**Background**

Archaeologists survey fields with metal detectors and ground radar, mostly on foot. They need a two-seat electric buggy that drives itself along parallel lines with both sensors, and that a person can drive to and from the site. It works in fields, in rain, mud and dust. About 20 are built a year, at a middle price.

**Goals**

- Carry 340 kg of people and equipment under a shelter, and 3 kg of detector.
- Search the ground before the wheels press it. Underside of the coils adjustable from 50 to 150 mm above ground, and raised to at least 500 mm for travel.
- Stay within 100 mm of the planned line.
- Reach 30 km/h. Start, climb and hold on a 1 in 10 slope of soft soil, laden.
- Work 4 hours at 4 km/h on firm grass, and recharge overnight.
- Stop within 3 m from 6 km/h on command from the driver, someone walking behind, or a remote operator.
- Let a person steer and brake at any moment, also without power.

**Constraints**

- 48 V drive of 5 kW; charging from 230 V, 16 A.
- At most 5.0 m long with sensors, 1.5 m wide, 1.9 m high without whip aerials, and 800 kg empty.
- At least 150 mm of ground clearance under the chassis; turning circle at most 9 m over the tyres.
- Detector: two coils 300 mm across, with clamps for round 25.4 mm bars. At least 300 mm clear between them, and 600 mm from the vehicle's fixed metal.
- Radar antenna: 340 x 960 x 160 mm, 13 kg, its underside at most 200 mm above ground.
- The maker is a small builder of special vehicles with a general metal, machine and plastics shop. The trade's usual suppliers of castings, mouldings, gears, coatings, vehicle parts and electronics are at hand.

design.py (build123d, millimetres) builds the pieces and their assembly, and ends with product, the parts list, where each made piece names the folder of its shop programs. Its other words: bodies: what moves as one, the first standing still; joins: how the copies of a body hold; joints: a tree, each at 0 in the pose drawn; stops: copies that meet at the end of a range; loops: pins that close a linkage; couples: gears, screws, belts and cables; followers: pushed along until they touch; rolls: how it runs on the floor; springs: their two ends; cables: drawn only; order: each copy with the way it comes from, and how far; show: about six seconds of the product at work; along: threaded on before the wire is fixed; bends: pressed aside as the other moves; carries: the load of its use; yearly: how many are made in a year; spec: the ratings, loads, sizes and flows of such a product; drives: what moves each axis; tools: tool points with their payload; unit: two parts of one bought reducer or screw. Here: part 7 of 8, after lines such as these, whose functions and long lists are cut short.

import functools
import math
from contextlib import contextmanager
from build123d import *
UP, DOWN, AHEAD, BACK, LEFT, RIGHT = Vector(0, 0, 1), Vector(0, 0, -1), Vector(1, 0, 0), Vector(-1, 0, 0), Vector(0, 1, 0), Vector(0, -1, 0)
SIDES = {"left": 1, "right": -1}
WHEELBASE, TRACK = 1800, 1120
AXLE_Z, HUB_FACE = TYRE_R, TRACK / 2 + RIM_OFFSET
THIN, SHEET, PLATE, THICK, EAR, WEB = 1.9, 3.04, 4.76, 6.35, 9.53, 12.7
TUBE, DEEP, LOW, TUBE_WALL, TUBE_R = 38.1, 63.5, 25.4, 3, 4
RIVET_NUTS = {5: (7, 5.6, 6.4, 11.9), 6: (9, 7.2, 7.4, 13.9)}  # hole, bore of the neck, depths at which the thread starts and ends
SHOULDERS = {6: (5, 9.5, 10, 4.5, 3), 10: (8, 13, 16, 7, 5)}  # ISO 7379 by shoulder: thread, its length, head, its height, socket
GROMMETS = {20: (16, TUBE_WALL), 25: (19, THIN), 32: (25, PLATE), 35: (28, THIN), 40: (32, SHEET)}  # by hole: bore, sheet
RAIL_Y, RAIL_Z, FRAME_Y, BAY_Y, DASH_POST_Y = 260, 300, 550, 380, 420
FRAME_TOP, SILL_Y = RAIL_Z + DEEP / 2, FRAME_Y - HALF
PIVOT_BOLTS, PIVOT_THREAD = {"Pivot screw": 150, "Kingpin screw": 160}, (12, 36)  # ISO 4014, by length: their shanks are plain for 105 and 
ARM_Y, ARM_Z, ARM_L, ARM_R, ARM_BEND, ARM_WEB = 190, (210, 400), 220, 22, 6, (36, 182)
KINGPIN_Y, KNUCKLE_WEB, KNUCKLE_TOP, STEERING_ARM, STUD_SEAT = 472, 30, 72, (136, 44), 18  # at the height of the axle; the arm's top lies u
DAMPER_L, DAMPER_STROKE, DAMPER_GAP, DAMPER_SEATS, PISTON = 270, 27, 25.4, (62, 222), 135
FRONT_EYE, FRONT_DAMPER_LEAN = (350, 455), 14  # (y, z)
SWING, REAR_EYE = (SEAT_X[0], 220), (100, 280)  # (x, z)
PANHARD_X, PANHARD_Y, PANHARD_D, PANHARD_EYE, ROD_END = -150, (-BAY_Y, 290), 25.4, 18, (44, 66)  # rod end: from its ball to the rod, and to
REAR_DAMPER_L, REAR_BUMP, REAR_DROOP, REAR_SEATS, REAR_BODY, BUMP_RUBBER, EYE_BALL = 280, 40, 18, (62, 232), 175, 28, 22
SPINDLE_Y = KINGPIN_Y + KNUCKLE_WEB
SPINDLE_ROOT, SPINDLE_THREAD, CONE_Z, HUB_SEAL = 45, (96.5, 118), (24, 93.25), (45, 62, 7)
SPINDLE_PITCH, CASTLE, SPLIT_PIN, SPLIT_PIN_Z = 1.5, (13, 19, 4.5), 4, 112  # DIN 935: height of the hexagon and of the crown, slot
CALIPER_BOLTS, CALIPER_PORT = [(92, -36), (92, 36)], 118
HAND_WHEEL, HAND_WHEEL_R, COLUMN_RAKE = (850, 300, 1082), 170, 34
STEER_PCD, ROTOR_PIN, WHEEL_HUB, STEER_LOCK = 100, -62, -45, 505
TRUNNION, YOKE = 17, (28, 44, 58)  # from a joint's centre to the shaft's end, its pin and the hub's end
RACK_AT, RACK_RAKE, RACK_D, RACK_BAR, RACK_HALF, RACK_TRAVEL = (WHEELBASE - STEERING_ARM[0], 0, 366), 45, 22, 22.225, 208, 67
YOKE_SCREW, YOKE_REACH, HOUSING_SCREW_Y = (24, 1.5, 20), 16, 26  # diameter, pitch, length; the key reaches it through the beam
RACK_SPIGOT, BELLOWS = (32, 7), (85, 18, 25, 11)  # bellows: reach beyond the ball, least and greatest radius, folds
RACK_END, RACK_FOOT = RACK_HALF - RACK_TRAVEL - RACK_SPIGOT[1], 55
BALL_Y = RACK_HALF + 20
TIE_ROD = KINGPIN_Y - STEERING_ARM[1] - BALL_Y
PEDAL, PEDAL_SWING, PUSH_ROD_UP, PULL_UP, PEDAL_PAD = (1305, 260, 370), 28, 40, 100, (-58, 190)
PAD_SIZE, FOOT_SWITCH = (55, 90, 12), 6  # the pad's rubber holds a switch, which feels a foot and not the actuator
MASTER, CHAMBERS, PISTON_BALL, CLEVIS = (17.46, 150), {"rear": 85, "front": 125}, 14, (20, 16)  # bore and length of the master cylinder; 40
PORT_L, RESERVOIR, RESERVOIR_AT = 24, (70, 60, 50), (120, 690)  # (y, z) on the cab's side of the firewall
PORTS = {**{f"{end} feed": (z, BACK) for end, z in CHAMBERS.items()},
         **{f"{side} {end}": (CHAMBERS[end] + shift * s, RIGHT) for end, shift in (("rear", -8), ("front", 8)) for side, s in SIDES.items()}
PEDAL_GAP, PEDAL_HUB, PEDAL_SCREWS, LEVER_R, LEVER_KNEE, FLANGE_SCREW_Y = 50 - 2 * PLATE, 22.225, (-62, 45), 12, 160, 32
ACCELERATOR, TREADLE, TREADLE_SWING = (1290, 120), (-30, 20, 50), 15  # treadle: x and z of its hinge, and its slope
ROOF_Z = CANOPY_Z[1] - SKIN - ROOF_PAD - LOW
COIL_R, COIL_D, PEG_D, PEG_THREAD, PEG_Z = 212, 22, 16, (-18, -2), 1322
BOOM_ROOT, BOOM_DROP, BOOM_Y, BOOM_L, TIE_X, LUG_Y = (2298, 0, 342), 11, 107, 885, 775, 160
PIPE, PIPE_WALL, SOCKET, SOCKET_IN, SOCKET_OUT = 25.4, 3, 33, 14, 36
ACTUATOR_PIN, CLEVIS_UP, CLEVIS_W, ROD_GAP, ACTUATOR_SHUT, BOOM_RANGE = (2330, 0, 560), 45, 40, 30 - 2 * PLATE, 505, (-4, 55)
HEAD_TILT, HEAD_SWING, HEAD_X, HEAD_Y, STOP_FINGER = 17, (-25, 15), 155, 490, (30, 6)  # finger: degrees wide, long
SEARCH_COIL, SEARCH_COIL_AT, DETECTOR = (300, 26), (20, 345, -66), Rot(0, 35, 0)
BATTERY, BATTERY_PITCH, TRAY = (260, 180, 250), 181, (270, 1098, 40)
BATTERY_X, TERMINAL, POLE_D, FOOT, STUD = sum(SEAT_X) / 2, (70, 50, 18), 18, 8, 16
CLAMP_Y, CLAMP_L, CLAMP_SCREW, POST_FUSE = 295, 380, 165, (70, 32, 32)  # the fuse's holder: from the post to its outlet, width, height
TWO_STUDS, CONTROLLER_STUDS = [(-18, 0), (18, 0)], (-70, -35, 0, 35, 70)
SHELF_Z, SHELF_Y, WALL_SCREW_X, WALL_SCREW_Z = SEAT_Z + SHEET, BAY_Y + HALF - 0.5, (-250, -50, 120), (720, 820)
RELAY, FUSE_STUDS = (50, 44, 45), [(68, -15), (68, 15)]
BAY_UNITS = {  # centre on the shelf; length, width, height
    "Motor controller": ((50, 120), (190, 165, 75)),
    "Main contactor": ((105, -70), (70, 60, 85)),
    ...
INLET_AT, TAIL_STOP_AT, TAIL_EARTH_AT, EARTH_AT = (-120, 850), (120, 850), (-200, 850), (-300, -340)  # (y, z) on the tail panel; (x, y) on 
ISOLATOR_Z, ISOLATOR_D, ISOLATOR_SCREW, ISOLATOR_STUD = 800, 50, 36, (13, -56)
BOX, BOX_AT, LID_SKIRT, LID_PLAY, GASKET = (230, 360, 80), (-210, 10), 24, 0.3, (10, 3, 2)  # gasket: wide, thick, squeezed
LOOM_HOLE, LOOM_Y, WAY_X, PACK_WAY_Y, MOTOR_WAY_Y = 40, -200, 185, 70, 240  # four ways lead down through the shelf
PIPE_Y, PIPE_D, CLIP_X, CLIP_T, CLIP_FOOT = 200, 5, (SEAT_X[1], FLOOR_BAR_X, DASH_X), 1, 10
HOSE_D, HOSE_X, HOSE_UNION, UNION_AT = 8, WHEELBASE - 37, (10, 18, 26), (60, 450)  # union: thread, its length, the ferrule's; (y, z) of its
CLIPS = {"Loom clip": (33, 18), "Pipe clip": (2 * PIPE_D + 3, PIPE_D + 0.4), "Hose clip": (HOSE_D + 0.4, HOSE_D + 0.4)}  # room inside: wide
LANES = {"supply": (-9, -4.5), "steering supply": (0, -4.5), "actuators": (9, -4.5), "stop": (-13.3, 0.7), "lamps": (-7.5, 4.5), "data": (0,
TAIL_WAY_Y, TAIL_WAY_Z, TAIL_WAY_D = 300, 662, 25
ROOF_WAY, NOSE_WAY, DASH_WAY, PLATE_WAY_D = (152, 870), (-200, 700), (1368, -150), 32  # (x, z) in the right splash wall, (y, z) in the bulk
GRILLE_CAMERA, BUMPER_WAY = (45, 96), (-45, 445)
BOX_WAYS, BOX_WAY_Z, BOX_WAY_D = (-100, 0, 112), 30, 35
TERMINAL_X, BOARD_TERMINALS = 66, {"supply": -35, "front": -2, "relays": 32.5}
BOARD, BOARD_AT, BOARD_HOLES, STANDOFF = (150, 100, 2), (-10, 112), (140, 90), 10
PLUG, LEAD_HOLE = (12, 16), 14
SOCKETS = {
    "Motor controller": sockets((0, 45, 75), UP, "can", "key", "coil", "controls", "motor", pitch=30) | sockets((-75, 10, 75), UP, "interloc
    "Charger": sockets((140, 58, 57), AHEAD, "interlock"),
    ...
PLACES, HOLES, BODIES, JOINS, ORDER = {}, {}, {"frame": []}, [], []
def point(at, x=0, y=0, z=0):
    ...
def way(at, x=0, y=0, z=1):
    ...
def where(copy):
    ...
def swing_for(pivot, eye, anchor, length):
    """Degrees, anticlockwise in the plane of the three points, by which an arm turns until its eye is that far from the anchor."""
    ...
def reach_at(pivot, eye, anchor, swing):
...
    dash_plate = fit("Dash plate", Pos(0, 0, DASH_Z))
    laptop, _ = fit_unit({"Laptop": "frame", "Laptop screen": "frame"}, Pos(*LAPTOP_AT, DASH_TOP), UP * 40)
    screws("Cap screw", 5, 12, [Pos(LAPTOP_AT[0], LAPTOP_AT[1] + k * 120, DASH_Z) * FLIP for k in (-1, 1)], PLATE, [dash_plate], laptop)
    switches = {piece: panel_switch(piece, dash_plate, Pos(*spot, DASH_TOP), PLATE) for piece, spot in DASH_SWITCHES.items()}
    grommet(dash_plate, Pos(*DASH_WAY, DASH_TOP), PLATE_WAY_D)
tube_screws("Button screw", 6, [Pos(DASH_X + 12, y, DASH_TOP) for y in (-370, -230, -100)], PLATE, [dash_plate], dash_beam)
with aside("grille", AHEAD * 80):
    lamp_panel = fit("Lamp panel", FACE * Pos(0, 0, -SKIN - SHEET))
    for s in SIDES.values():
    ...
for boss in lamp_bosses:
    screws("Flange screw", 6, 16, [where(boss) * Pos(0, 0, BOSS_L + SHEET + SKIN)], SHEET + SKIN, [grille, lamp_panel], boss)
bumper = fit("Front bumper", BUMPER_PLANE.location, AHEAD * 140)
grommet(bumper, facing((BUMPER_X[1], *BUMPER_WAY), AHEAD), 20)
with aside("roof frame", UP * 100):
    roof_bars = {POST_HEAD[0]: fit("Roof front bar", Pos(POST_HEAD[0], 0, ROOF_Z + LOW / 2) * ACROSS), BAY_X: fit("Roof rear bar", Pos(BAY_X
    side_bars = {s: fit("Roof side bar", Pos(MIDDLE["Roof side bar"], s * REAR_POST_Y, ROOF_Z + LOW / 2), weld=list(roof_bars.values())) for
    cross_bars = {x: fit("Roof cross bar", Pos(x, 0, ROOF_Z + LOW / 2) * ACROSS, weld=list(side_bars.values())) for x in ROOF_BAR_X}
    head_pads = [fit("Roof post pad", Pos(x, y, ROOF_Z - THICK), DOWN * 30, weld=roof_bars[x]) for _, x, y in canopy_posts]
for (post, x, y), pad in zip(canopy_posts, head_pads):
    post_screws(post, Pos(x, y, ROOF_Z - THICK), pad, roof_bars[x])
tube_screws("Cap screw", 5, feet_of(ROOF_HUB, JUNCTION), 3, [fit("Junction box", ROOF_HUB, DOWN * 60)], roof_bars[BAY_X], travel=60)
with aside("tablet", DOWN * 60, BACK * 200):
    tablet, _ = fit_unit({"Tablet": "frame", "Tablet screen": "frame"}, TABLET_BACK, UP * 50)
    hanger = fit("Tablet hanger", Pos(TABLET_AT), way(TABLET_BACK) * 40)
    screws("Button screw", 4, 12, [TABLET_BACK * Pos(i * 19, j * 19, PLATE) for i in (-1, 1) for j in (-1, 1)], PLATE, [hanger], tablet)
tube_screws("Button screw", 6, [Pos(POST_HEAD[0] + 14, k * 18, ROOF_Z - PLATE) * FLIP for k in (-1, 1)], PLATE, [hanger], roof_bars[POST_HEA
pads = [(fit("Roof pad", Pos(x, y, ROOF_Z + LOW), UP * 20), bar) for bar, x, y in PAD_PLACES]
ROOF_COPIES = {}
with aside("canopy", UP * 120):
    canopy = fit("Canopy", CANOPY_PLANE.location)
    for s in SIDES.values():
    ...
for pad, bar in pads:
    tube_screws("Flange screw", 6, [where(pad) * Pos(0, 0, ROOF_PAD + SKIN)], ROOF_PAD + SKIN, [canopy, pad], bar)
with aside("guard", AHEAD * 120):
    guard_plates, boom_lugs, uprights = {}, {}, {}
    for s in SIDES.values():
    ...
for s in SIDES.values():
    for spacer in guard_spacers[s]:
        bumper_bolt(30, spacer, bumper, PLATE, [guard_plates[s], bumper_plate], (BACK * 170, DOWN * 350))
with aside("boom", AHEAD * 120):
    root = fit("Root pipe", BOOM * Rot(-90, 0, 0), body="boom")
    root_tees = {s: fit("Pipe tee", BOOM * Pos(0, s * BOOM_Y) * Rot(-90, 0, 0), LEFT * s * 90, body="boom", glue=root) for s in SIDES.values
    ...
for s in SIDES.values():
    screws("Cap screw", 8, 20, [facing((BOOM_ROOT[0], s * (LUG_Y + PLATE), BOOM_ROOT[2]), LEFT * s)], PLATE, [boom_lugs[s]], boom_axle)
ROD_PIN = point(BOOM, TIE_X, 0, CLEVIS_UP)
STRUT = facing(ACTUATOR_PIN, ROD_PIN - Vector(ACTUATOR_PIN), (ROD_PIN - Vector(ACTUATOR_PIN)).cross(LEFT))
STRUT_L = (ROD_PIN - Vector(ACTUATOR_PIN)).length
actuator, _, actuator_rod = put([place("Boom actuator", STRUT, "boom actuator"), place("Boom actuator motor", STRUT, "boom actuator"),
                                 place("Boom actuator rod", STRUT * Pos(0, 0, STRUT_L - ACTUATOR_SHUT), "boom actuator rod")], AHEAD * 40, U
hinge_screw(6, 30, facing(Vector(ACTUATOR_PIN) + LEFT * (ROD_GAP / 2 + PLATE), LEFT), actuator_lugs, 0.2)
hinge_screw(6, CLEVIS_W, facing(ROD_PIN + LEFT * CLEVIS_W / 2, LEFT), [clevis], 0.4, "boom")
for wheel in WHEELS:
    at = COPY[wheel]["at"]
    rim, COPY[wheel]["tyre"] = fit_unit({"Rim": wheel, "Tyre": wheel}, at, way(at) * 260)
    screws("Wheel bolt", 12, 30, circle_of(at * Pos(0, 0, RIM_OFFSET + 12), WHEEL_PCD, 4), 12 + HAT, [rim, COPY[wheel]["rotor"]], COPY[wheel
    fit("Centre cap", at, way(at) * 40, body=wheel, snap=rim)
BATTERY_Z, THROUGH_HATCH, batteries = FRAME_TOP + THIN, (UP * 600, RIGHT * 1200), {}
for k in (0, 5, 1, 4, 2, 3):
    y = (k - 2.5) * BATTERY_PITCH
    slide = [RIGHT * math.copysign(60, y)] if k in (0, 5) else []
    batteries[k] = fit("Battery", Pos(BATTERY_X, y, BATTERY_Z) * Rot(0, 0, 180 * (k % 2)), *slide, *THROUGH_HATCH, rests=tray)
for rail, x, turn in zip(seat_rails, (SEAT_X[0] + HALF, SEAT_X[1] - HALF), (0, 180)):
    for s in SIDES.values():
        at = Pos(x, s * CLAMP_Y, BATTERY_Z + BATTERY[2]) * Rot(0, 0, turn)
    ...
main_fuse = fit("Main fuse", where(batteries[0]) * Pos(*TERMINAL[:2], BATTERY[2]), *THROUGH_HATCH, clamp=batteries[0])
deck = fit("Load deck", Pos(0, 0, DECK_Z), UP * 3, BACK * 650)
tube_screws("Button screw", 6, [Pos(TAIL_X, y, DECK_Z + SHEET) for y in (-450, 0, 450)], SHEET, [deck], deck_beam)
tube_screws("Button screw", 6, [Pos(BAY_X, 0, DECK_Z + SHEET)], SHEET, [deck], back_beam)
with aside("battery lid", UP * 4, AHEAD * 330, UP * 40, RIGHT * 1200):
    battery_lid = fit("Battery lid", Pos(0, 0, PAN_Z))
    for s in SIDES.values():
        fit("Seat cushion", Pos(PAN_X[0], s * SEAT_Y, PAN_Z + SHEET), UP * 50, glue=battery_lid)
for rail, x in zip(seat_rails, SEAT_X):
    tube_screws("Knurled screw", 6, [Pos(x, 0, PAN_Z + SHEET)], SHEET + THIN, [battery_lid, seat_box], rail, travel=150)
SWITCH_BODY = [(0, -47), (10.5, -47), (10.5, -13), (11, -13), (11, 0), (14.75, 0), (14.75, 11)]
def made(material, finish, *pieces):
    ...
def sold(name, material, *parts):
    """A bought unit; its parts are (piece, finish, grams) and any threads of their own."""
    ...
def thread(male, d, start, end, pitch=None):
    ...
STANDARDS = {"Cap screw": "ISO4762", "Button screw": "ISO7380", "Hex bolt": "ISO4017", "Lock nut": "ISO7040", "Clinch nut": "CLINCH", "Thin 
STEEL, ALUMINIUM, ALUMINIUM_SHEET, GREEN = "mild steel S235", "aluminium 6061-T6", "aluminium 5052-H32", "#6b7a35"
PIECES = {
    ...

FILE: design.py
    **made("structural steel S355", "black paint", "Main rail", "Rear cross member", "Seat post", "Axle tube", "Wishbone", "Headrest rod", "Knuckle web", "Steering arm", "Knuckle ear", "Spindle",
           "Carrier plate", "Upper knuckle ear", "Spring lug", "Arm flange", "Swing leg", "Swing nose", "Swing tongue", "Panhard rod"),
    **made("case-hardening steel 16MnCr5", "steel", "Ring gear", "Counter shaft", "Counter wheel", "Motor pinion", "Steering pinion"),
    **made("alloy steel 42CrMo4", "steel", "Half shaft", "Bearing collar", "Rack", "Pivot sleeve"),
    **made("alloy steel 42CrMo4", "zinc steel", "Pivot spacer"),
    **made("steel C45", "blackened steel", "Rear hub", "Front hub", "Intermediate shaft", "Column shaft"),
    **made(STEEL, "zinc steel", "Hub washer", "Pinion washer", "Pinion cap", "Rack stop"),
    **made("stainless steel 304", "stainless steel", "Guard plate", "Guard upright", "Guard cap", "Guard web", "Boom lug", "Guard loop", "Lamp hoop", "Actuator lug", "Boom axle", "Coil peg"),
    **made(ALUMINIUM, "aluminium", "Right gear case", "Left gear case", "Pinion housing", "Rack guide", "Rack cover", "Panel pillar", "Nose pillar"),
    **made(ALUMINIUM_SHEET, "aluminium", "Roof post pad", "Left splash wall", "Right splash wall"),
    **made("aluminium 6063-T6", "aluminium", "Left front post", "Right front post", "Rear post", "Roof front bar", "Roof rear bar", "Roof side bar", "Roof cross bar"),
    **made(ALUMINIUM_SHEET, "aluminium", "Sill step", "Equipment shelf", "Control box", "Control box lid"),
    **made(ALUMINIUM_SHEET, "black paint", "Floor", "Firewall", "Dash plate", "Lamp panel", "Radar arm", "Back panel", "Battery lid"),
    **made(ALUMINIUM_SHEET, f"{GREEN} paint", "Seat box", "Tail panel"),
    **made(ALUMINIUM_SHEET, "white paint", "Load deck"),
    **made("phosphor bronze", "bronze", "Rack bush", "Rack yoke", "Column bush"),
    **made("acetal (POM)", "white plastic", "Boom bush", "Roof pad"),
    **made("ABS", f"{GREEN} paint", "Left rear side", "Right rear side", "Left wing", "Right wing", "Cowl", "Bonnet"),
    **made("ABS", "chrome", "Grille"),
    **made("ABS", "#1c1c1e plastic", "Front bumper", "Rear bumper"),
    **made("ABS", "white plastic", "Canopy"),
    **made("ASA", "white plastic", "Actuator clevis", "Head joint", "Head collar"),
    **made("PVC", "white plastic", "Root pipe", "Boom pipe", "Tie pipe", "Head pipe", "Head end pipe"),
    **made("foam", "#55565a plastic", "Seat cushion", "Backrest", "Headrest"),
    **made("rubber", "black rubber", "Floor mat"),
    **made("FR4", "green plastic", "Interface board"),
    **{piece: {"bought": piece.replace(kind, standard)} for kind, standard in STANDARDS.items() for piece in PLACES if piece.startswith(kind + " M")},
    **{f"Bearing {size} {part} ring": {"bought": f"BEARING {size}"} for size in (6001, 6004, 6204, 6206) for part in ("outer", "inner")},
    **{piece: entry for d, length in ((4, 10), (6, 10), (6, 12), (6, 16), (6, 20), (6, 30)) for piece, entry in
       sold(f"flanged button head screw M{d} x {length}, ISO 7380-2, 10.9", "steel", (f"Flange screw M{d}x{length}", "blackened steel", round(d * d * (length + 8) / 190), thread(True, d, 0, -length))).items()},
    **{piece: entry for d, length, grams in ((6, 20, 8), (6, 30, 10), (6, 40, 12), (10, 50, 44)) for piece, entry in
       sold(f"socket shoulder bolt, shoulder {d} x {length}, thread M{SHOULDERS[d][0]}, ISO 7379, 12.9", "alloy steel",
            (f"Shoulder screw {d}x{length}", "blackened steel", grams, thread(True, SHOULDERS[d][0], -length, -length - SHOULDERS[d][1]))).items()},
    **sold("blind rivet nut M5, reduced head, sheet 0.5-3, steel", "zinc steel", ("Rivet nut M5", "zinc steel", 1.6, thread(False, 5, -RIVET_NUTS[5][2], -RIVET_NUTS[5][3]))),
    **sold("blind rivet nut M6, reduced head, sheet 0.5-3, steel", "zinc steel", ("Rivet nut M6", "zinc steel", 3.4, thread(False, 6, -RIVET_NUTS[6][2], -RIVET_NUTS[6][3]))),
    **{f"Grommet {d}": {"bought": f"push-in rubber grommet, hole {d}, bore {bore}, panel {sheet:.0f}", "material": "rubber", "finish": "black rubber", "grams": round(d / 6)} for d, (bore, sheet) in GROMMETS.items()},
    **{piece: {"bought": f"rubber-lined cable clip {wide:.0f} x {high:.0f}, band 15, for M5", "material": "steel", "finish": "zinc steel", "grams": round(wide / 2.5)} for piece, (wide, high) in CLIPS.items()},
    **sold("self-adhesive EPDM foam strip 10 x 3", "foam", ("Lid gasket", "black rubber", 6)),
    **sold("knurled screw M6 x 20, DIN 464", "steel", ("Knurled screw M6x20", "zinc steel", 30, thread(True, 6, 0, -20))),
    "Insert": {"bought": "INSERT M8x12"},
    "Earth stud": {"bought": "STUD M5x12"},
    **sold("toothed lock washer M5, DIN 6797 A", "spring steel", ("Toothed washer", "zinc steel", 0.2)),
    **sold("crimp ring terminal M5 for 2.5 mm2, tinned", "copper", ("Ring terminal", "zinc steel", 1.2)),
    "Dowel": {"bought": "ISO2338 6x20"},
    "Standoff": {"bought": f"STANDOFF M3x{STANDOFF}"},
    **sold("deep groove ball bearing 6009, 45 x 75 x 16", "bearing steel 100Cr6", ("Bearing 6009 outer ring", "ground steel", 150), ("Bearing 6009 inner ring", "ground steel", 95)),
    **sold("front wheel bearing LM67048/LM67010 with tapered rollers, 31.75 x 59.131 x 15.875", "bearing steel 100Cr6", ("Bearing LM67048 cup", "ground steel", 62), ("Bearing LM67048 cone", "ground steel", 118)),
    **sold("front wheel bearing 30204 with tapered rollers, 20 x 47 x 15.25", "bearing steel 100Cr6", ("Bearing 30204 cup", "ground steel", 40), ("Bearing 30204 cone", "ground steel", 80)),
    **sold("flanged composite bush 20 x 23 x 21.5, flange 30", "steel with PTFE lining", ("Pivot bush", "bronze", 20)),
    **{piece: entry for name, length in PIVOT_BOLTS.items() for piece, entry in
       sold(f"hexagon bolt M12 x {length} with plain shank, ISO 4014, 10.9", "alloy steel", (name, "zinc steel", length - 5, thread(True, PIVOT_THREAD[0], PIVOT_THREAD[1] - length, -length))).items()},
    **sold("all-metal lock nut M12, DIN 980, class 10", "steel", ("Pivot nut", "zinc steel", 16, thread(False, 12, 0, 12))),
    **sold("castle nut M16 x 1.5, DIN 935", "steel", ("Castle nut", "zinc steel", 38, thread(False, 16, 0, CASTLE[1], SPINDLE_PITCH))),
    **sold("split pin 4 x 28, ISO 1234", "steel", ("Split pin", "zinc steel", 3)),
    **sold("sealed spherical plain bearing GE 25, 25 x 42, with spacers for M12", "bearing steel 100Cr6", ("Swing bearing", "ground steel", 60), ("Swing ball", "ground steel", 150)),
    **sold("bore circlip DIN 472 42 x 1.75, groove 44.5 x 1.85", "spring steel", ("Circlip", "blackened steel", 5.4)),
    **sold("sealed rod end M16, male, with spacers for M12", "alloy steel", ("Rod end", "zinc steel", 160, thread(True, 16, (24, 0, 0), (ROD_END[1], 0, 0))), ("Rod end ball", "ground steel", 80)),
    **sold("serrated flange lock bolt M10 x 30, 10.9, with locking patch", "steel", ("Lock bolt M10x30", "zinc steel", 32, thread(True, 10, 0, -30))),
    **sold("steering rack bellows 32 to 12, with clips", "rubber", ("Rack bellows", "black rubber", 60)),
    **sold("compression spring 12 x 2, free length 18, 46 N/mm, ground ends", "spring steel", ("Yoke spring", "steel", 4)),
    **sold("socket set screw M24 x 1.5 x 20, flat point, DIN 913, with locking patch", "steel", ("Yoke screw", "blackened steel", 55, thread(True, YOKE_SCREW[0], YOKE_SCREW[2], 0, YOKE_SCREW[1]))),
    **sold("brake hose end with bulkhead thread M10 x 1, for a flared pipe", "steel", ("Hose union", "zinc steel", 28, thread(True, HOSE_UNION[0], 0, -HOSE_UNION[1], 1))),
    **sold("breather plug M16 x 1.5 with sealing ring", "steel", ("Breather plug", "zinc steel", 35, thread(True, 16, 0, -12, 1.5))),
    **sold("rotary shaft seal 40 x 52 x 7, type A, nbr", "rubber NBR", ("Axle seal", "black rubber", 9)),
    **sold("rotary shaft seal 45 x 62 x 7, type A, nbr", "rubber NBR", ("Hub seal", "black rubber", 16)),
    **sold("parallel key DIN6885 A 6 x 6 x 20, steel C45", "steel C45", ("Key 6x6x20", "steel", 5)),
    **sold("parallel key DIN6885 A 8 x 7 x 25, steel C45", "steel C45", ("Key 8x7x25", "steel", 10)),
    **sold("parallel key DIN6885 A 8 x 7 x 40, steel C45", "steel C45", ("Key 8x7x40", "steel", 17)),
    **sold("coiled spring pin 6 x 30, ISO 8748", "spring steel", ("Spring pin", "blackened steel", 4)),
    **sold("screw plug DIN908 M16x1.5, steel, hexagon socket 8, with sealing ring", "steel", ("Oil plug", "zinc steel", 22, thread(True, 16, 0, -12, 1.5))),
    **sold("knurled thumb screw M8 x 20, with collar, head 30 x 18", "PA6-GF30", ("Thumb screw", "white plastic", 11, thread(True, 8, 0, -20))),
    **sold("wheel bolt M12 x 1.5 x 30, 10.9", "steel", ("Wheel bolt M12x30", "zinc steel", 52, thread(True, 12, 0, -30, 1.5))),
    **sold("fixing ring M22 x 1.5", "PA6", ("Panel nut", "grey plastic", 4, thread(False, 22, 0, 6, 1.5))),
    **sold("grease cap 47", "steel", ("Grease cap", "zinc steel", 40)),
    **sold("bevel planetary differential gearbox, 750 N m, side gears with straight-sided splines ISO 14, 6 x 26 x 32", "steel", ("Differential carrier", "cast iron", 2300), ("Differential side gear", "steel", 520)),
    **sold("AC traction motor 48 V, 5 kW at 3000 rpm, 6000 rpm at most, 60 N m peak, with quadrature sensor and spring-applied brake 48 V, 60 N m", "aluminium and steel",
           ("Traction motor", "aluminium", 17000), ("Traction rotor", "steel", 7500), ("Motor brake", "black paint", 4800)),
    **sold("hydraulic drum brake 180 x 28 with backplate, shoes and wheel cylinder", "steel", ("Drum brake", "black paint", 1900)),
    **sold("brake drum 180, 4 x 100", "cast iron", ("Brake drum", "cast iron", 2600)),
    **sold("brake disc 230 x 10, 4 x 100", "cast iron", ("Brake disc", "cast iron", 2900)),
    **sold("hydraulic brake caliper with pads, piston 38", "cast iron", ("Brake caliper", "black paint", 1500)),
    **sold("tandem brake master cylinder 17.46, two circuits, with return spring and adjustable clevis rod", "aluminium", ("Master cylinder", "aluminium", 560), ("Brake piston", "aluminium", 40), ("Push rod", "zinc steel", 90)),
    **sold("brake fluid reservoir with two chambers", "PP", ("Brake reservoir", "white plastic", 260)),
    **sold("brake pressure switch M10 x 1, 3 bar, two circuits, with keyed plug", "steel", ("Brake switch", "zinc steel", 45, thread(True, 10, 0, -9, 1))),
    **sold("self-adhesive pedal pad switch 55 x 90, 30 N, four wires, monitored", "PVC", ("Foot switch", "black rubber", 45)),
    **sold("electric linear actuator 12 V, 750 N, 60 mm/s, 9 A, stroke 55, with potentiometer and long clevis", "aluminium", ("Brake actuator", "black paint", 1200), ("Brake actuator rod", "chrome", 140)),
    **sold("electronic accelerator pedal 0 to 5 V with enabling switch and return spring", "PA6-GF30", ("Accelerator base", "black plastic", 380), ("Accelerator treadle", "black plastic", 150)),
    **sold("coil-over shock absorber 270, stroke 54, spring 55 N/mm, free length 196, with preload ring and progressive bump rubber, 3.8 kN at 13", "steel", ("Damper body", "black paint", 950),
           ("Damper rod", "chrome", 480), ("Damper spring", "black paint", 960), ("Front bump rubber", "black rubber", 20)),
    **sold("coil-over shock absorber 298, stroke 58, spring 100 N/mm, free length 190, with preload ring, bump rubber and spherical eyes", "steel", ("Rear damper body", "black paint", 950),
           ("Rear damper rod", "chrome", 480), ("Rear damper spring", "black paint", 1190), ("Bump rubber", "black rubber", 20), ("Damper ball", "ground steel", 30)),
    **sold("inner tie rod with axial ball joint M12", "steel", ("Inner ball socket", "zinc steel", 120, thread(True, 12, RACK_HALF - BALL_Y, RACK_HALF - BALL_Y - 18)),
           ("Tie rod", "black paint", 200, thread(True, 12, TIE_ROD - 80, TIE_ROD - 32))),
    **sold("tie rod end with ball joint, M12, stud M10", "steel", ("Tie rod end", "black paint", 140, thread(False, 12, (60, 0, 0), (26, 0, 0))), ("Ball stud", "zinc steel", 50, thread(True, 10, -STUD_SEAT - 8, -STUD_SEAT - 24))),
    **sold("steering universal joint, bores 19.05, round or sliding 3/4 inch DD", "steel", ("Joint yoke", "zinc steel", 180), ("Slip yoke", "zinc steel", 330), ("Joint cross", "steel", 45)),
    **sold("hollow-shaft steering motor 12 V, 150 W, 24 N m peak, 60 rpm, with absolute encoder and CAN driver", "aluminium and steel", ("Steering motor", "black paint", 3900), ("Steering rotor", "#b01820 paint", 1300)),
    **sold("steering wheel 340, three spokes", "polyurethane on steel", ("Hand wheel", "black plastic", 1300)),
    **sold("alloy wheel 14 x 6J, 4 x 100, with tyre 195/65 R14", "aluminium and rubber", ("Rim", "#d4d4d2 paint", 7000), ("Tyre", "#2e2c2b rubber", 8000)),
    **sold("wheel centre cap 156", "ABS", ("Centre cap", "#d4d4d2 paint", 90)),
    **sold("deep-cycle lead-acid battery 8 V, 170 Ah", "lead and PP", ("Battery", "dark grey plastic", 30000)),
    **sold("sealed lead-acid battery 12 V, 12 Ah", "lead and ABS", ("Auxiliary battery", "dark grey plastic", 3800)),
    **sold("AC motor controller 48 V, 350 A, CAN, with key input and precharge, outputs for contactor and brake, interlock input and monitored pedal inputs", "aluminium", ("Motor controller", "black paint", 2900)),
    **sold("contactor 48 V, 200 A, coil 48 V", "copper and plastic", ("Main contactor", "black plastic", 640)),
    **sold("fuse 250 A, 80 V DC, breaking 6 kA, in a covered holder with battery post clamp", "copper and plastic", ("Main fuse", "black plastic", 180)),
    **sold("battery isolator switch 48 V, 275 A", "copper and plastic", ("Isolator", "red plastic", 330)),
    **sold("on-board charger 230 V to 48 V, 25 A, earthed case, fused input and output, with drive interlock contact", "aluminium", ("Charger", "aluminium", 4200)),
    **sold("mains inlet 230 V, 16 A, 2P + E, IP44, with lid and cord grip", "PA6", ("Charging inlet", "#24489a plastic", 140)),
    **sold("fuse box 12 V with 60 A main fuse, eight ways, three lamp relays, flasher and negative bar", "copper and plastic", ("Fuse box", "black plastic", 420)),
    **sold("relay 12 V, 80 A, with a 7.5 A fused tap for its key switch", "copper and plastic", ("Key relay", "black plastic", 130)),
    **sold("safety relay 60 V DC, 10 A, coil 12 V, with fuse", "copper and plastic", ("Stop relay", "black plastic", 110)),
    **sold("relay 12 V, 40 A", "copper and plastic", ("Steering relay", "black plastic", 100)),
    **sold("isolated DC converter 48 V to 13.8 V, 50 A, fused input and output", "aluminium", ("Converter", "aluminium", 1500)),
    **sold("junction box 12 V with fuses and Ethernet switch", "ABS", ("Junction box", "black plastic", 190)),
    **sold("sealed junction box 12 V with terminals, fuses and Ethernet switch, 24 sockets", "ABS", ("Front junction box", "black plastic", 480)),
    **sold("radio 2.4 GHz, 12 V, Ethernet, with the relay of a hand-held remote stop", "ABS", ("Radio", "#a4a8ac plastic", 340)),
    **sold("fanless computer 12 V, 35 W, with two CAN ports, Ethernet and inertial unit", "aluminium", ("Computer", "black paint", 1100)),
    **sold("RTK satellite receiver 12 V with 900 MHz radio", "aluminium", ("Satellite receiver", "grey paint", 320)),
    **sold("satellite survey antenna, dome 180", "ASA", ("Satellite antenna", "#e6e0d2 plastic", 520)),
    **sold("whip aerial 900 MHz", "steel", ("Whip aerial", "black paint", 160)),
    **sold("stub aerial 2.4 GHz", "ABS", ("Radio aerial", "black plastic", 90)),
    **{piece: entry for name in ("Post tie", "Bar tie") for piece, entry in sold("cable tie 4.8 x 250, nylon, 220 N", "nylon", (name, "black plastic", 1.5)).items()},
    **sold("LED beacon 12 V, 3 W, amber", "PC", ("Beacon", "#e0b030 plastic", 110)),
    **sold("LED light bar 12 V, 36 W", "aluminium and PC", ("Light bar", "black paint", 1400), ("Light bar lens", "#c4c6cc plastic", 900)),
    **sold("stereo camera 12 V, Ethernet", "aluminium and glass", ("Twin camera", "white paint", 900), ("Twin camera lenses", "black plastic", 60)),
    **sold("bullet camera 12 V, Ethernet", "aluminium and glass", ("Bullet camera", "white paint", 340), ("Bullet camera lens", "black plastic", 50)),
    **sold("front camera 12 V", "ABS", ("Grille camera", "black plastic", 70)),
    **sold("round headlamp 12 V, 20 W, LED, with position ring", "ABS and glass", ("Headlamp", "chrome", 350), ("Headlamp lens", "#e4e6e4 plastic", 150), ("Headlamp ring", "white plastic", 30)),
    **sold("indicator lamp 12 V, 4 W, amber", "PC", ("Amber lamp", "#e8601a plastic", 130)),
    **sold("rear lamp 12 V, 4 W, with tail, stop and indicator chambers", "PC", ("Tail lamp", "#b81c18 plastic", 150)),
    **sold("emergency stop button 22 mm, 2 NC, with slim contact block", "PA6", ("Stop button", "red plastic", 56, thread(True, 22, -0.5, -13, 1.5))),
    **sold("panel key switch 22 mm, 1 NO, with slim contact block", "PA6", ("Key switch", "black plastic", 70, thread(True, 22, -0.5, -13, 1.5))),
    **{piece: entry for name, ways in (("Indicator", "left, off, right"), ("Light", "off, lamps, light bar"), ("Mode", "manual, automatic"), ("Direction", "forward, neutral, reverse")) for piece, entry in
       sold(f"panel selector switch 22 mm, {ways}, with slim contact block", "PA6", (f"{name} switch", "black plastic", 45, thread(True, 22, -0.5, -13, 1.5))).items()},

    **sold("laptop 15 inch, 12 V car supply", "ABS", ("Laptop", "#18181a plastic", 2000), ("Laptop screen", "#26303c plastic", 300)),
    **sold("monitor 22 inch, 12 V, VESA 100", "ABS", ("Monitor", "#18181a plastic", 2400), ("Monitor screen", "#26303c plastic", 500)),
    **sold("rugged tablet 12 inch, 12 V", "ABS", ("Tablet", "#18181a plastic", 1200), ("Tablet screen", "#26303c plastic", 200)),
    **sold("ground radar antenna array 400 MHz, 12 V, 20 W", "HDPE", ("Ground radar", "#e8541c plastic", 13000)),
    **sold("metal detector search coil 300 with pipe clamp", "ABS and copper", ("Search coil", "#3c3d40 plastic", 620)),
    **sold("two-channel metal detector 12 V with pipe clamp", "ABS", ("Detector box", "#e4e2de plastic", 480), ("Detector battery", "#222226 plastic", 260)),
    **sold("PVC slip tee for pipe 25.4", "PVC", ("Pipe tee", "white plastic", 34)),
    **sold("PVC elbow for pipe 25.4", "PVC", ("Pipe elbow", "white plastic", 38)),
    **sold("electric linear actuator 12 V, 1500 N, 6 mm/s, stroke 400, 3 A, self-locking, with potentiometer and adjustable end switches", "aluminium and steel", ("Boom actuator", "#dcdcdc paint", 747), ("Boom actuator motor", "zinc steel", 273), ("Boom actuator rod", "chrome", 640)),
    **sold("coiled charging cable in conduit, with its plug in a pouch", "PVC", ("Cable coil", "#e0301c plastic", 1800), ("Plug pouch", "white plastic", 250)),
    **sold("tool bag with two rail clips", "nylon", ("Side bag", "#4d5a30 plastic", 900)),
}
PIECES["Coil peg"]["threads"] = [thread(True, 6, *PEG_THREAD)]
PIECES["Spindle"]["threads"] = [thread(True, 16, *SPINDLE_THREAD, SPINDLE_PITCH)]
PIECES["Bump rubber"]["material"] = PIECES["Front bump rubber"]["material"] = "rubber"
PIECES["Split pin"]["set"] = True
for piece in ("Circlip", "Post tie", "Bar tie"):
    PIECES[piece]["flexible"] = True

# ======== Mechanism ========

JOINTS, STOPS, LOOPS, SPRINGS, BENDS = [], [], [], [], []


def joint(name, kind, on, moves, at, axis, span=None, **words):
    JOINTS.append({"name": name, "type": kind, "on": on, "moves": moves, "at": tuple(at), "axis": tuple(axis), **({"range": list(span)} if span else {}), **words})


def travel(pivot, eye, anchor):
    """Degrees from full droop to full bump, in order."""
    return sorted(swing_for(pivot, eye, anchor, DAMPER_L + k * DAMPER_STROKE) for k in (-1, 1))


AXLE_AT = (0, 0, AXLE_Z)
joint("rear swing", "ball", "frame", "axle", (SWING[0], 0, SWING[1]), AHEAD)  # the two dampers limit it: 53 up and 24 down at the axle, and 4.4 degrees of roll each way
joint("panhard rod", "ball", "frame", "panhard rod", PANHARD_EYES[0].position, LEFT)
LOOPS.append({"between": ["panhard rod", "axle"], "at": tuple(PANHARD_EYES[1].position), "axis": tuple(UP), "type": "ball"})
joint("rear drive", "hinge", "axle", "differential", AXLE_AT, LEFT)
joint("counter shaft", "hinge", "axle", "counter shaft", COUNTER.position, LEFT)
joint("traction rotor", "hinge", "axle", "traction rotor", MOTOR.position, LEFT)
joint("steering column", "hinge", "frame", "steering column", HAND_WHEEL, way(COLUMN))
joint("upper cross", "hinge", "steering column", "upper cross", CROSS["upper"]["at"], CROSS["upper"]["far"])
joint("intermediate shaft", "hinge", "upper cross", "intermediate shaft", CROSS["upper"]["at"], CROSS["upper"]["near"])
joint("lower cross", "hinge", "intermediate shaft", "lower cross", CROSS["lower"]["at"], CROSS["lower"]["near"])
joint("steering", "hinge", "frame", "steering pinion", PINION.position, way(PINION), (-STEER_LOCK, STEER_LOCK))
joint("rack", "slide", "frame", "rack", RACK_AT, RIGHT, (-RACK_TRAVEL, RACK_TRAVEL))
LOOPS += [{"between": ["lower cross", "steering pinion"], "at": tuple(LOWER_JOINT + Vector(CROSS["lower"]["far"]) * k * TRUNNION), "axis": CROSS["lower"]["far"]} for k in (-1, 1)]
for side, s in SIDES.items():
    tie, pivots = COPY[f"{side} tie rod"], [(WHEELBASE, s * ARM_Y, z) for z in ARM_Z]
    joint(f"{side} rear wheel", "hinge", "axle", f"{side} rear wheel", AXLE_AT, LEFT)
    joint(f"{side} suspension", "hinge", "frame", f"{side} upper arm", pivots[1], AHEAD * s, travel((ARM_Y, ARM_Z[1]), FRONT_EYE, FRONT_TOP))
    joint(f"{side} lower arm", "hinge", "frame", f"{side} lower arm", pivots[0], AHEAD * s)
    joint(f"{side} carrier", "hinge", f"{side} upper arm", f"{side} carrier", Vector(pivots[1]) + LEFT * s * ARM_L, AHEAD * s)
    joint(f"{side} kingpin", "hinge", f"{side} carrier", f"{side} knuckle", (WHEELBASE, s * KINGPIN_Y, AXLE_Z), way(COPY[f"{side} front wheel"]["king"]))
    joint(f"{side} front wheel", "hinge", f"{side} knuckle", f"{side} front wheel", (WHEELBASE, s * TRACK / 2, AXLE_Z), LEFT)
    joint(f"{side} tie rod", "ball", "rack", f"{side} tie rod", tie["inner"], LEFT * s)
    LOOPS += [{"between": [f"{side} lower arm", f"{side} carrier"], "at": tuple(Vector(pivots[0]) + LEFT * s * ARM_L), "axis": tuple(AHEAD)},
              {"between": [f"{side} tie rod", f"{side} knuckle"], "at": tuple(tie["outer"]), "axis": tuple(UP), "type": "ball"}]
    SPRINGS.append({"copy": tie["bellows"], "from": ["frame", (RACK_AT[0], s * RACK_END, RACK_AT[2])], "to": [f"{side} tie rod", tuple(tie["inner"] + LEFT * s * BELLOWS[0])]})
    STOPS.append({"joint": "rack", "at": s * RACK_TRAVEL, "between": [tie["socket"], rack_bushes[s]]})
for name, unit in DAMPERS.items():
    body, piston_rod, coil, rubber = unit["parts"]
    joint(f"{name} damper", "hinge", unit["arm"], f"{name} damper", unit["eye"], unit["axis"])
    joint(f"{name} damper rod", "slide", f"{name} damper", f"{name} damper rod", unit["eye"], way(unit["at"]), (-DAMPER_STROKE, DAMPER_STROKE))
    LOOPS.append({"between": [f"{name} damper rod", "frame"], "at": unit["top"], "axis": unit["axis"]})
    STOPS += [{"joint": f"{name} damper rod", "at": k * DAMPER_STROKE, "between": [piston_rod, body]} for k in (-1, 1)]
    SPRINGS.append({"copy": coil, "from": [f"{name} damper", tuple(point(unit["at"], z=DAMPER_SEATS[0]))], "to": [f"{name} damper rod", tuple(point(unit["at"], z=DAMPER_SEATS[1]))]})
    BENDS.append([rubber, body])
for name, unit in REAR_DAMPERS.items():
    body, piston_rod, coil, rubber = unit["parts"]
    joint(f"{name} damper", "ball", "axle", f"{name} damper", unit["eye"], UP)
    joint(f"{name} damper rod", "slide", f"{name} damper", f"{name} damper rod", unit["eye"], UP, (-REAR_BUMP, REAR_DROOP))
    LOOPS.append({"between": [f"{name} damper rod", "frame"], "at": unit["top"], "axis": tuple(LEFT), "type": "ball"})
    STOPS += [{"joint": f"{name} damper rod", "at": end, "between": [piston_rod, body]} for end in (-REAR_BUMP, REAR_DROOP)]
    SPRINGS.append({"copy": coil, "from": [f"{name} damper", tuple(point(unit["at"], z=REAR_SEATS[0]))], "to": [f"{name} damper rod", tuple(point(unit["at"], z=REAR_SEATS[1]))]})
    BENDS.append([rubber, body])
PULL = PULL_UP * math.tan(math.radians(PEDAL_SWING)) - (LEVER_R + 3) * (1 / math.cos(math.radians(PEDAL_SWING)) - 1)
joint("brake", "slide", "frame", "brake rod", PULL_AXIS.position, AHEAD, (0, PULL))
joint("brake pedal", "hinge", "frame", "brake pedal", PEDAL, LEFT, (0, PEDAL_SWING))
joint("push rod", "hinge", "brake pedal", "push rod", PUSH_PIN, LEFT)
joint("brake piston", "slide", "frame", "brake piston", BRAKE_AXIS.position, AHEAD, (0, PUSH_ROD_UP * math.sin(math.radians(PEDAL_SWING))))
LOOPS.append({"between": ["push rod", "brake piston"], "at": tuple(point(BRAKE_AXIS, z=PISTON_BALL)), "axis": tuple(LEFT), "type": "ball"})
joint("accelerator", "hinge", "frame", "accelerator", point(where(treadle), TREADLE[0], 0, TREADLE[1]), LEFT, (0, TREADLE_SWING), holds_by="hand")  # a foot, against the pedal's own spring
LIFT = [reach_at(BOOM_ROOT[::2], (ROD_PIN.X, ROD_PIN.Z), ACTUATOR_PIN[::2], swing) - STRUT_L for swing in BOOM_RANGE[::-1]]
joint("boom actuator", "hinge", "frame", "boom actuator", ACTUATOR_PIN, RIGHT)
joint("boom lift", "slide", "boom actuator", "boom actuator rod", ACTUATOR_PIN, way(STRUT), LIFT)  # the end switches are set to this range
joint("boom", "hinge", "frame", "boom", BOOM_ROOT, RIGHT)
joint("head tilt", "hinge", "boom", "head", HEAD.position, LEFT, HEAD_SWING, holds_by=[COPY["left thumb screw"], centre_bar])
LOOPS.append({"between": ["boom actuator rod", "boom"], "at": tuple(ROD_PIN), "axis": tuple(RIGHT)})
STOPS += [{"joint": "brake pedal", "at": end, "between": [lever, pedal_bracket]} for end in (0, PEDAL_SWING)]
STOPS += [{"joint": "accelerator", "at": end, "between": [treadle, accelerator]} for end in (0, TREADLE_SWING)]
STOPS += [{"joint": "head tilt", "at": end, "between": ["Head collar-1", head_joints[1]]} for end in HEAD_SWING]

# ======== Cables and brake pipes ========


def cable(d, colour, *corners):
    """Straight runs with round corners; a corner is a point on the frame, or (body, point)."""
    stops = [(c[0], Vector(c[1])) if isinstance(c, tuple) and isinstance(c[0], str) else ("frame", Vector(c)) for c in corners]
    runs = [b - a for (_, a), (_, b) in zip(stops, stops[1:])]
    turns = [0, *(math.tan(math.radians(a.get_angle(b)) / 2) + 0.05 for a, b in zip(runs, runs[1:])), 0]
    radii = [min(5 * d, 0.97 * run.length / (before + after + 1e-6)) for run, before, after in zip(runs, turns, turns[1:])]
    eases = [0, *(turn * min(a, b) for turn, a, b in zip(turns[1:], radii, radii[1:])), 0]
    through = []
    for (first, a), (second, b), before, after in zip(stops, stops[1:], eases, eases[1:]):
        along = (b - a).normalized()
        through += [[first, tuple(a + along * before), tuple(along)], [second, tuple(b - along * after), tuple(along)]]
    return {"d": d, "finish": f"{colour} rubber", "through": through}


# Each of the following gives the corners of one end of a cable, from its terminal outward


def plug(unit, lead="lead", run=0):
    """From a socket, and so far straight on."""
    copy = unit if "-" in unit else f"{unit}-1"
    at, out = SOCKETS[copy.rpartition("-")[0]][lead]
    return [point(where(copy), *(at + out * (PLUG[1] + reach))) for reach in ((0, run) if run else (0,))]


def stud(piece, x, y=0, run=None):
    """From a stud's top; a second ring terminal leaves it sideways."""
    (cx, cy), size = BAY_UNITS[piece]
    top = Vector(cx + x, cy + y, SHELF_Z + size[2] + STUD)
    return [top, top + run] if run else [top]


def contact(switch, x, run):
    """From the contact block of a panel switch."""
    return [point(where(switch), x, 0, SWITCH_BODY[0][1] - reach) for reach in (0, run)]


def pole(k, sign):
    return point(where(batteries[k]), sign * TERMINAL[0], TERMINAL[1], BATTERY[2] + TERMINAL[2] + 5)


def from_pack(s):
    """Over the middle of the batteries, through the seat rail, and up through the shelf."""
    return [(x, s * PACK_WAY_Y, SEAT_TUBE_Z) for x in (BATTERY_X, WAY_X - 6)]


def off_box(inside, index, lane, up=0):
    """Out through a grommet of the control box."""
    wall = Vector(BOX_AT[0] + BOX[0] / 2, BOX_AT[1] + BOX_WAYS[index] + lane, SHELF_Z + BOX_WAY_Z + up)
    return [*inside, wall + BACK * 16, wall + AHEAD * (28 - up)]


def off_board(terminal, lane, pole_y=0):
    start = point(where(board), TERMINAL_X + 4, BOARD_TERMINALS[terminal] + pole_y, BOARD[2] + 4)
    return off_box([start, start + AHEAD * 10], 2, lane)


def port(name, run):
    z, out = PORTS[name]
    return [point(BRAKE_AXIS, *(UP * z + out * reach)) for reach in (PORT_L, PORT_L + run)]


def loom(corners, side, across, up):
    """One cable of a bundle that follows the corners; it starts so far along the side and square to it."""
    corners = [Vector(corner) for corner in corners]
    ways = [(b - a).normalized() for a, b in zip(corners, corners[1:])]
    shift = side * across + side.cross(ways[0]) * up
    lane = [corners[0] + shift]
    for corner, a, b in zip(corners[1:], ways, ways[1:] + ways[-1:]):
        shift -= a * (shift.dot(a + b) / a.dot(a + b))
        lane.append(corner + shift)
    return lane


def round_loom(corners, side, r, k, count):
    return loom(corners, side, r * math.cos(2 * math.pi * k / count), r * math.sin(2 * math.pi * k / count))


def arch(first, level, second):
    """Two ends rise, or fall, to a level and are joined on it."""
    a, b = (Vector(end[-1]) for end in (first, second))
    return [*first, (a.X, a.Y, level), (b.X, b.Y, level), *second[::-1]]


def on(body, corners):
    return [(body, corner) for corner in corners]


LOOM_Z, PIPE_Z = (FRAME_TOP - TUBE - CLIPS[clip][1] / 2 for clip in ("Loom clip", "Pipe clip"))
FLOOR_LOOM = [(1490, LOOM_Y, 400), (1490, LOOM_Y, LOOM_Z), (680, LOOM_Y, LOOM_Z), (470, LOOM_Y, RAIL_Z), (330, LOOM_Y, RAIL_Z), (WAY_X, LOOM_Y, 520), (WAY_X, LOOM_Y, 600)]
NOSE_LOOM = [(1700, *NOSE_WAY), (1880, *NOSE_WAY)]
ROOF_LOOM = [(ROOF_WAY[0], -520, 1310), (ROOF_WAY[0], -575, 1240), (ROOF_WAY[0], -575, ROOF_WAY[1]), (ROOF_WAY[0], -370, ROOF_WAY[1])]
UNDER_ROOF = ROOF_Z - 6


def from_front(first, lane):
    """From ahead of the firewall, under the floor, and up to the shelf."""
    return [*first, *loom(FLOOR_LOOM, LEFT, *LANES[lane])]


def front_box(lead):
    return from_front(plug("Front junction box", lead, 30), lead)


def to_nose(lead, k):
    lane = round_loom(NOSE_LOOM, LEFT, 9, k, 8)
    start = plug("Front junction box", lead)[0]
    return [start, (start.X, start.Y, lane[0].Z), *lane]


def from_roof(first, k):
    """Down behind the right pillar, and through the splash wall into the bay."""
    return [*first, *round_loom(ROOF_LOOM, AHEAD, 8, k, 6)]


def down_to(end, level):
    """Falls from a level onto an end."""
    return [(Vector(end[-1]).X, Vector(end[-1]).Y, level), *end[::-1]]


def roof_lead(piece):
    start = plug(ROOF_COPIES[piece])[0]
    return [start, (start.X, start.Y, UNDER_ROOF)]


def from_radar(lead, lane):
    start = plug("Ground radar", lead, 30)
    return [*start, (-490, start[1].Y, start[1].Z), (-490, lane - TAIL_WAY_Y, TAIL_WAY_Z), (-345, lane - TAIL_WAY_Y, TAIL_WAY_Z)]


def through_dash(lane):
    x, y = DASH_WAY
    return [(x, y + lane, z) for z in (DASH_TOP + 12, 760)]


def from_motor(unit, lead, x, y):
    """A loop that lets the axle move, then up through the shelf."""
    return [*on("axle", plug(unit, lead, 45)), (280, MOTOR_WAY_Y + y, 590 - x), (WAY_X + x, MOTOR_WAY_Y + y, 590 - x)]


def link(a, b):
    """From one panel switch to the next."""
    return [*contact(a, -5, 16), *contact(b, 5, 16)[::-1]]


def front_pipe(side, s):
    """From the master cylinder through the clips on the rack beam, and over the rack to its union."""
    first, last = (middle + way(RACK) * 3 * s for middle in BEAM_CLIPS)
    y, end = 5 * s - 5, point(UNIONS[s], z=-HOSE_UNION[1])
    return cable(PIPE_D, "black", *port(f"{side} front", 30 - 6 * s), first + LEFT * (34 + 3 * s), (last.X, y, last.Z), (RACK_AT[0] + 26, y, end.Z), (end.X, y, end.Z), end)


def front_hose(side, s):
    """It bows over the wishbone's pivot, lies in a clip on the wishbone and winds round the kingpin's axis to a clip on the knuckle, all inside the rim."""
    out, clips, port_at = LEFT * s, COPY[f"{side} hose"], Vector(WHEELBASE + CALIPER_PORT, s * (SPINDLE_Y + WEB), AXLE_Z)
    stations = [("frame", point(UNIONS[s], z=HOSE_UNION[2]), out),
                (f"{side} upper arm", (HOSE_X, s * ARM_Y, UNION_AT[1] + 28), out),
                *((f"{side} upper arm", clips["arm"] + out * k * 10, out) for k in (-1, 1)),
                (f"{side} carrier", (HOSE_X - 8, s * (ARM_Y + ARM_L), clips["arm"].Z + 10), out + BACK * 0.15),
                *((f"{side} knuckle", clips["knuckle"] + AHEAD * k * 10, AHEAD) for k in (-1, 1)),
                (f"{side} knuckle", port_at + Vector(-12, -s * 42, 36), Vector(0.6, 0, -1)),
                (f"{side} knuckle", port_at, out)]
    return {"d": HOSE_D, "finish": "black rubber", "through": [[body, tuple(at), tuple(heading.normalized())] for body, at, heading in stations]}


SWITCH_IN, SWITCH_OUT = (point(ISOLATOR, k * ISOLATOR_STUD[0], 0, ISOLATOR_STUD[1]) for k in (-1, 1))
FUSE_OUT = point(where(main_fuse), -POST_FUSE[0], POST_FUSE[1] / 2, TERMINAL[2] + 4)
POLES = ((1, "red"), (-1, "black"))
B_PLUS, B_MINUS, *PHASES = (stud("Motor controller", x, -60)[0] for x in CONTROLLER_STUDS)
DETECTOR_PLUG = point(LEVEL * DETECTOR, -75, -35, 48)
SELECTORS = [switches[f"{name} switch"] for name in ("Direction", "Mode", "Light", "Indicator")]
WINDING = [point(BOOM * Pos(110 + 12 * k, -BOOM_Y) * Rot(90 * k - 45, 0, 0), 0, 0, -(PIPE / 2 + 3) * math.sqrt(2)) for k in range(19)]
USB = point(where(board), -BOARD[0] / 2 + 4, 0, BOARD[2] + 4)
FOOT_LEAD = [*(point(where(foot_switch), -PAD_SIZE[0] / 2 - run, -8, FOOT_SWITCH / 2) for run in (0, 16)),
             *(Vector(PEDAL) + Vector(0, -y, z) for y, z in ((8, LEVER_KNEE), (24, PULL_UP + 10), (24, PUSH_ROD_UP)))]

# Mains: the inlet feeds the charger by three cores; earth leads go to studs of their own on the shelf and on the tail panel.
#   While it has mains, the charger opens a contact on the controller's interlock input: no torque in either mode, and the motor brake stays shut. A broken lead does the same.
# Rail 48 V: six 8 V batteries in series, 250 A fuse on the positive post, isolator, contactor; 105 A rated, 350 A peak, 35 mm2; neither pole is on the frame. The charger hangs before the isolator, the converter behind it.
#   The controller's key line comes from the contactor's battery side through the stop relay (10 A): it precharges, then closes the contactor by its own output.
#   It drives the motor's three phases, reads its sensor and lifts its brake. Accelerator, enabling switch, brake switch, foot switch and direction switch run straight to it:
#   a broken wire or pressure in the brakes takes the torque away in either mode. Only the foot switch on the brake pedal ends the automatic run, so the brake actuator doesn't.
# Rail 12 V: the converter, 50 A, backed by the auxiliary battery, through the key relay and the fuse box; with the key out only the key's own fused tap is live. Every lead from the fuse box holds both cores:
#   board 15 A; computer and receiver 5 A; steering motor 30 A (25 A peak, own driver and encoder, CAN) through the steering relay; radar 5 A; rear lamps;
#   front box 20 A for laptop, monitor, cameras, detector and lamps; roof box 15 A for tablet, cameras, radio, light bar and beacon. Ethernet comes to front, roof and radar by cables of its own.
#   Lamps: the front box's lamp cable has eight cores. Five take the light switch (2), indicator switch (2) and brake switch back to the relays and the flasher in the fuse box,
#   and three bring headlamps, left and right indicator forward. The roof's lamp cable brings light bar and beacon their feeds; from its box each lamp has a lead of its own.
#   CAN: one port of the computer leads to the controller, the other by a twisted pair through the front box to the steering motor.
# Interface board: a bridge each for the brake actuator (9 A) and the boom actuator (3 A), an input for each one's potentiometer, and the switch of the steering relay.
# Stop: key, dash button, tail button and the radio's relay lie in series and give RUN. RUN holds the stop relay, feeds the boom's bridge and, through the mode switch, the steering relay.
#   Without it traction, boom and steering motor are dead, the hand wheel is free and the motor brake falls in; only the brake actuator keeps its 12 V, and brakes.
CABLES = [
    # Rail 48 V and the traction motor
    *(cable(10, "black", pole(k, -1), pole(k + 1, 1)) for k in range(5)),
    cable(10, "red", FUSE_OUT, *from_pack(-1), (WAY_X - 6, -PACK_WAY_Y, ISOLATOR_Z), SWITCH_IN),
    cable(10, "black", pole(5, -1), pole(5, -1) + BACK * TERMINAL[0], *from_pack(1), (WAY_X - 6, PACK_WAY_Y, 700), (150, 15, 730), (55, 15, 730), B_MINUS + UP * 5),
    cable(10, "red", SWITCH_OUT, SWITCH_OUT + BACK * 37, *down_to(stud("Main contactor", 18), 772)),
    cable(10, "red", *arch(stud("Main contactor", -18), 770, [B_PLUS])),
    cable(4, "red", *arch(stud("Main contactor", 18, run=RIGHT * 25), 760, stud("Stop relay", 18))),
    cable(4, "red", *arch(stud("Stop relay", -18), 740, plug("Motor controller", "key"))),
    cable(4, "black", *arch(plug("Motor controller", "coil"), 750, plug("Main contactor", "coil"))),
    *(cable(10, "orange", *arch(from_motor("Traction motor", lead, x, y), level, [phase]))
      for phase, lead, x, y, level in zip(PHASES, "WVU", (-3, -3, -3), (10.2, 0, -10.2), (760, 760, 760))),
    cable(6, "black", *arch(from_motor("Motor brake", "lead", 8, 7), 770, plug("Motor controller", "motor"))),
    # Mains, charger and converter
    cable(8, "black", point(INLET, z=-45), point(INLET, z=-100), (-270, -290, 830), (-255, -290, 690), (-210, -290, 690)),
    cable(4, "green", point(INLET, 12, 0, -45), point(INLET, 12, 0, -65), point(EARTH, 20, 0, 190), point(EARTH, 20), EARTH.position),
    cable(4, "green", point(INLET, 12, 10, -45), point(INLET, 12, 10, -80), point(TAIL_EARTH, 22, 0, 60), point(TAIL_EARTH, 22), TAIL_EARTH.position),
    cable(7, "red", (70, -290, 690), (100, -290, 690), (100, -290, 760), (100, -240, 850), (70, -60, 850), SWITCH_IN + BACK * 90, SWITCH_IN),
    cable(7, "black", *arch([(70, -270, 690), (100, -270, 690)], 800, stud("Motor controller", CONTROLLER_STUDS[1], -60, RIGHT * 30))),
    cable(4, "black", *arch(plug("Charger", "interlock", 20), 898, plug("Motor controller", "interlock"))),
    cable(6, "red", *arch([(-95, 308, 660), (-62, 308, 660)], 810, stud("Main contactor", 18, run=AHEAD * 25))),
    cable(6, "black", *arch([(-95, 296, 660), (-72, 296, 660)], 780, stud("Motor controller", CONTROLLER_STUDS[1], -60, LEFT * 25))),
    *(cable(7, colour, *arch([(-95, 356 + 6 * k, 660), (-55, 356 + 6 * k, 660)], 780 + 6 * k, stud("Auxiliary battery", 18 * k))) for k, colour in POLES),
    # Rail 12 V
    cable(7, "red", *arch(stud("Auxiliary battery", 18, run=RIGHT * 30), 790, stud("Key relay", 18))),
    cable(7, "red", *arch(stud("Key relay", -18), 720, stud("Fuse box", *FUSE_STUDS[0]))),
    cable(7, "black", *arch(stud("Auxiliary battery", -18, run=RIGHT * 30), 790, stud("Fuse box", *FUSE_STUDS[1]))),
    cable(6, "black", *arch(off_board("supply", -9.5), 820, plug("Fuse box", "board"))),
    cable(5, "black", *arch(off_box(plug("Computer", "supply", 14), 0, 9.6), 720, plug("Fuse box", "computer"))),
    cable(8, "black", *arch(front_box("supply"), 790, plug("Fuse box", "front"))),
    cable(7, "black", *arch(front_box("lamps"), 870, plug("Fuse box", "lamps", 38))),
    cable(5, "black", *plug("Junction box", "lamps", 56), (160, -400, 1440), *ROOF_LOOM, (-40, -200, 890), *down_to(plug("Fuse box", "roof lamps", 20), 890)),
    cable(7, "black", *from_roof([*plug("Junction box", "supply", 30), (140, -400, 1470)], 1), *down_to(plug("Fuse box", "roof"), 740)),
    cable(5, "black", *arch(from_radar("supply", -4), 720, plug("Fuse box", "radar"))),
    *(cable(4, "black", *plug(f"Tail lamp-{k}", run=14), (-352, s * 360, 790), *down_to(plug("Fuse box", f"{side} lamp"), 790)) for k, (side, s) in enumerate(SIDES.items(), 1)),
    cable(8, "black", *arch(plug("Fuse box", "steering"), 730, stud("Steering relay", -18))),
    cable(8, "black", *arch(from_front([*plug("Steering motor", "supply", 30), (1250, 215, 790), (1400, 215, 770), (1470, 190, 740), (1530, -90, 660), (1530, LOOM_Y, 470)], "steering supply"), 780, stud("Steering relay", 18))),
    # The stop loop, and what RUN feeds
    cable(5, "black", *arch(front_box("stop"), 820, plug("Key relay", "key"))),
    cable(5, "black", *plug("Front junction box", "key", 20), (1370, -120, 740), (1190, 55, 760), *contact(switches["Key switch"], -5, 40)[::-1]),
    cable(4, "black", *link(switches["Stop button"], switches["Key switch"])),
    cable(4, "black", *contact(tail_stop, -5, 40), *down_to(plug("Key relay", "loop"), TAIL_STOP_AT[1])),
    cable(4, "black", *from_roof([*plug("Radio", "stop in", 24), (130, -440, 1356)], 3), *down_to(contact(tail_stop, 5, 25), 720)),
    cable(4, "black", *from_roof([*plug("Radio", "stop out", 32), (122, -440, 1356)], 4), *down_to(plug("Stop relay", "loop"), 720)),
    cable(4, "black", *arch(off_board("relays", 5, -5), 820, plug("Stop relay", "run"))),
    cable(4, "black", *arch(off_board("relays", 10, 3), 830, plug("Steering relay", "coil"))),
    # The driver's controls, and the two actuators
    cable(7, "black", *arch(front_box("controls"), 810, plug("Motor controller", "controls"))),
    cable(5, "black", *plug("Front junction box", "accelerator", 18), (1390, -100, 450), (1392, ACCELERATOR[1], 400), *plug("Accelerator base", run=18)[::-1]),
    cable(4, "black", *plug("Front junction box", "brake switch", 25), (1480, 20, 590), (1480, 120, 760 - 160), (1620, 200, 600), (1620, PEDAL[1], 520), *(point(BRAKE_AXIS, z=MASTER[1] + z) for z in (50, 30))),
    cable(4, "black", *on("brake pedal", FOOT_LEAD), (1345, 215, 350), (1398, 190, 350), (1398, 150, 440), (1398, -70, 490), *plug("Front junction box", "foot", 24)[::-1]),
    cable(6, "black", *plug("Front junction box", "selectors", 34), (1330, -130, 740), (1230, 12, 770), *contact(SELECTORS[0], 5, 40)[::-1]),
    *(cable(4, "black", *link(a, b)) for a, b in zip(SELECTORS, SELECTORS[1:])),
    cable(8, "black", *arch(front_box("actuators"), 820, off_board("front", -2))),
    cable(6, "black", *plug("Front junction box", "brake", 40), (1520, 100, 640), (1596, PEDAL[1], 600), *plug("Brake actuator", run=24)[::-1]),
    cable(5, "black", *to_nose("boom", 7), (2090, *BUMPER_WAY), (2285, *BUMPER_WAY), *on("boom actuator", [point(STRUT, -38, 0, z) for z in (-20, 14)])),
    # Computer, satellite receiver and radio
    cable(4, "black", USB, USB + BACK * 18, (-309, 40, 680), *plug("Computer", "board", 14)[::-1]),
    cable(4, "black", *plug("Satellite receiver", "computer", 14), *plug("Computer", "receiver", 14)[::-1]),
    cable(5, "black", *arch(off_box(plug("Computer", "can", 14), 1, -8), 750, plug("Motor controller", "can"))),
    cable(5, "black", *arch(front_box("can"), 880, off_box(plug("Computer", "steering", 14), 1, -2, 8))),
    cable(6, "black", *arch(front_box("data"), 810, off_box(plug("Computer", "front", 14), 0, 3.2))),
    cable(6, "black", *from_roof([*plug("Junction box", "data", 40), (148, -400, 1455)], 0), *down_to(off_box(plug("Computer", "roof", 14), 0, -3.2), 730)),
    cable(6, "black", *arch(from_radar("data", 4), 720, off_box(plug("Computer", "radar", 14), 0, -9.6))),
    cable(5, "black", *from_roof([*roof_lead("Satellite antenna"), (1100, -385, UNDER_ROOF), (160, -385, UNDER_ROOF), (140, -420, 1480)], 2), *down_to(off_box(plug("Satellite receiver", "antenna", 14), 1, 0), 720)),
    cable(4, "black", *from_roof([*roof_lead("Whip aerial"), (450, -375, UNDER_ROOF - 6), (160, -375, UNDER_ROOF - 6), (156, -450, 1440)], 5), *down_to(off_box(plug("Satellite receiver", "whip", 14), 1, 8), 720)),
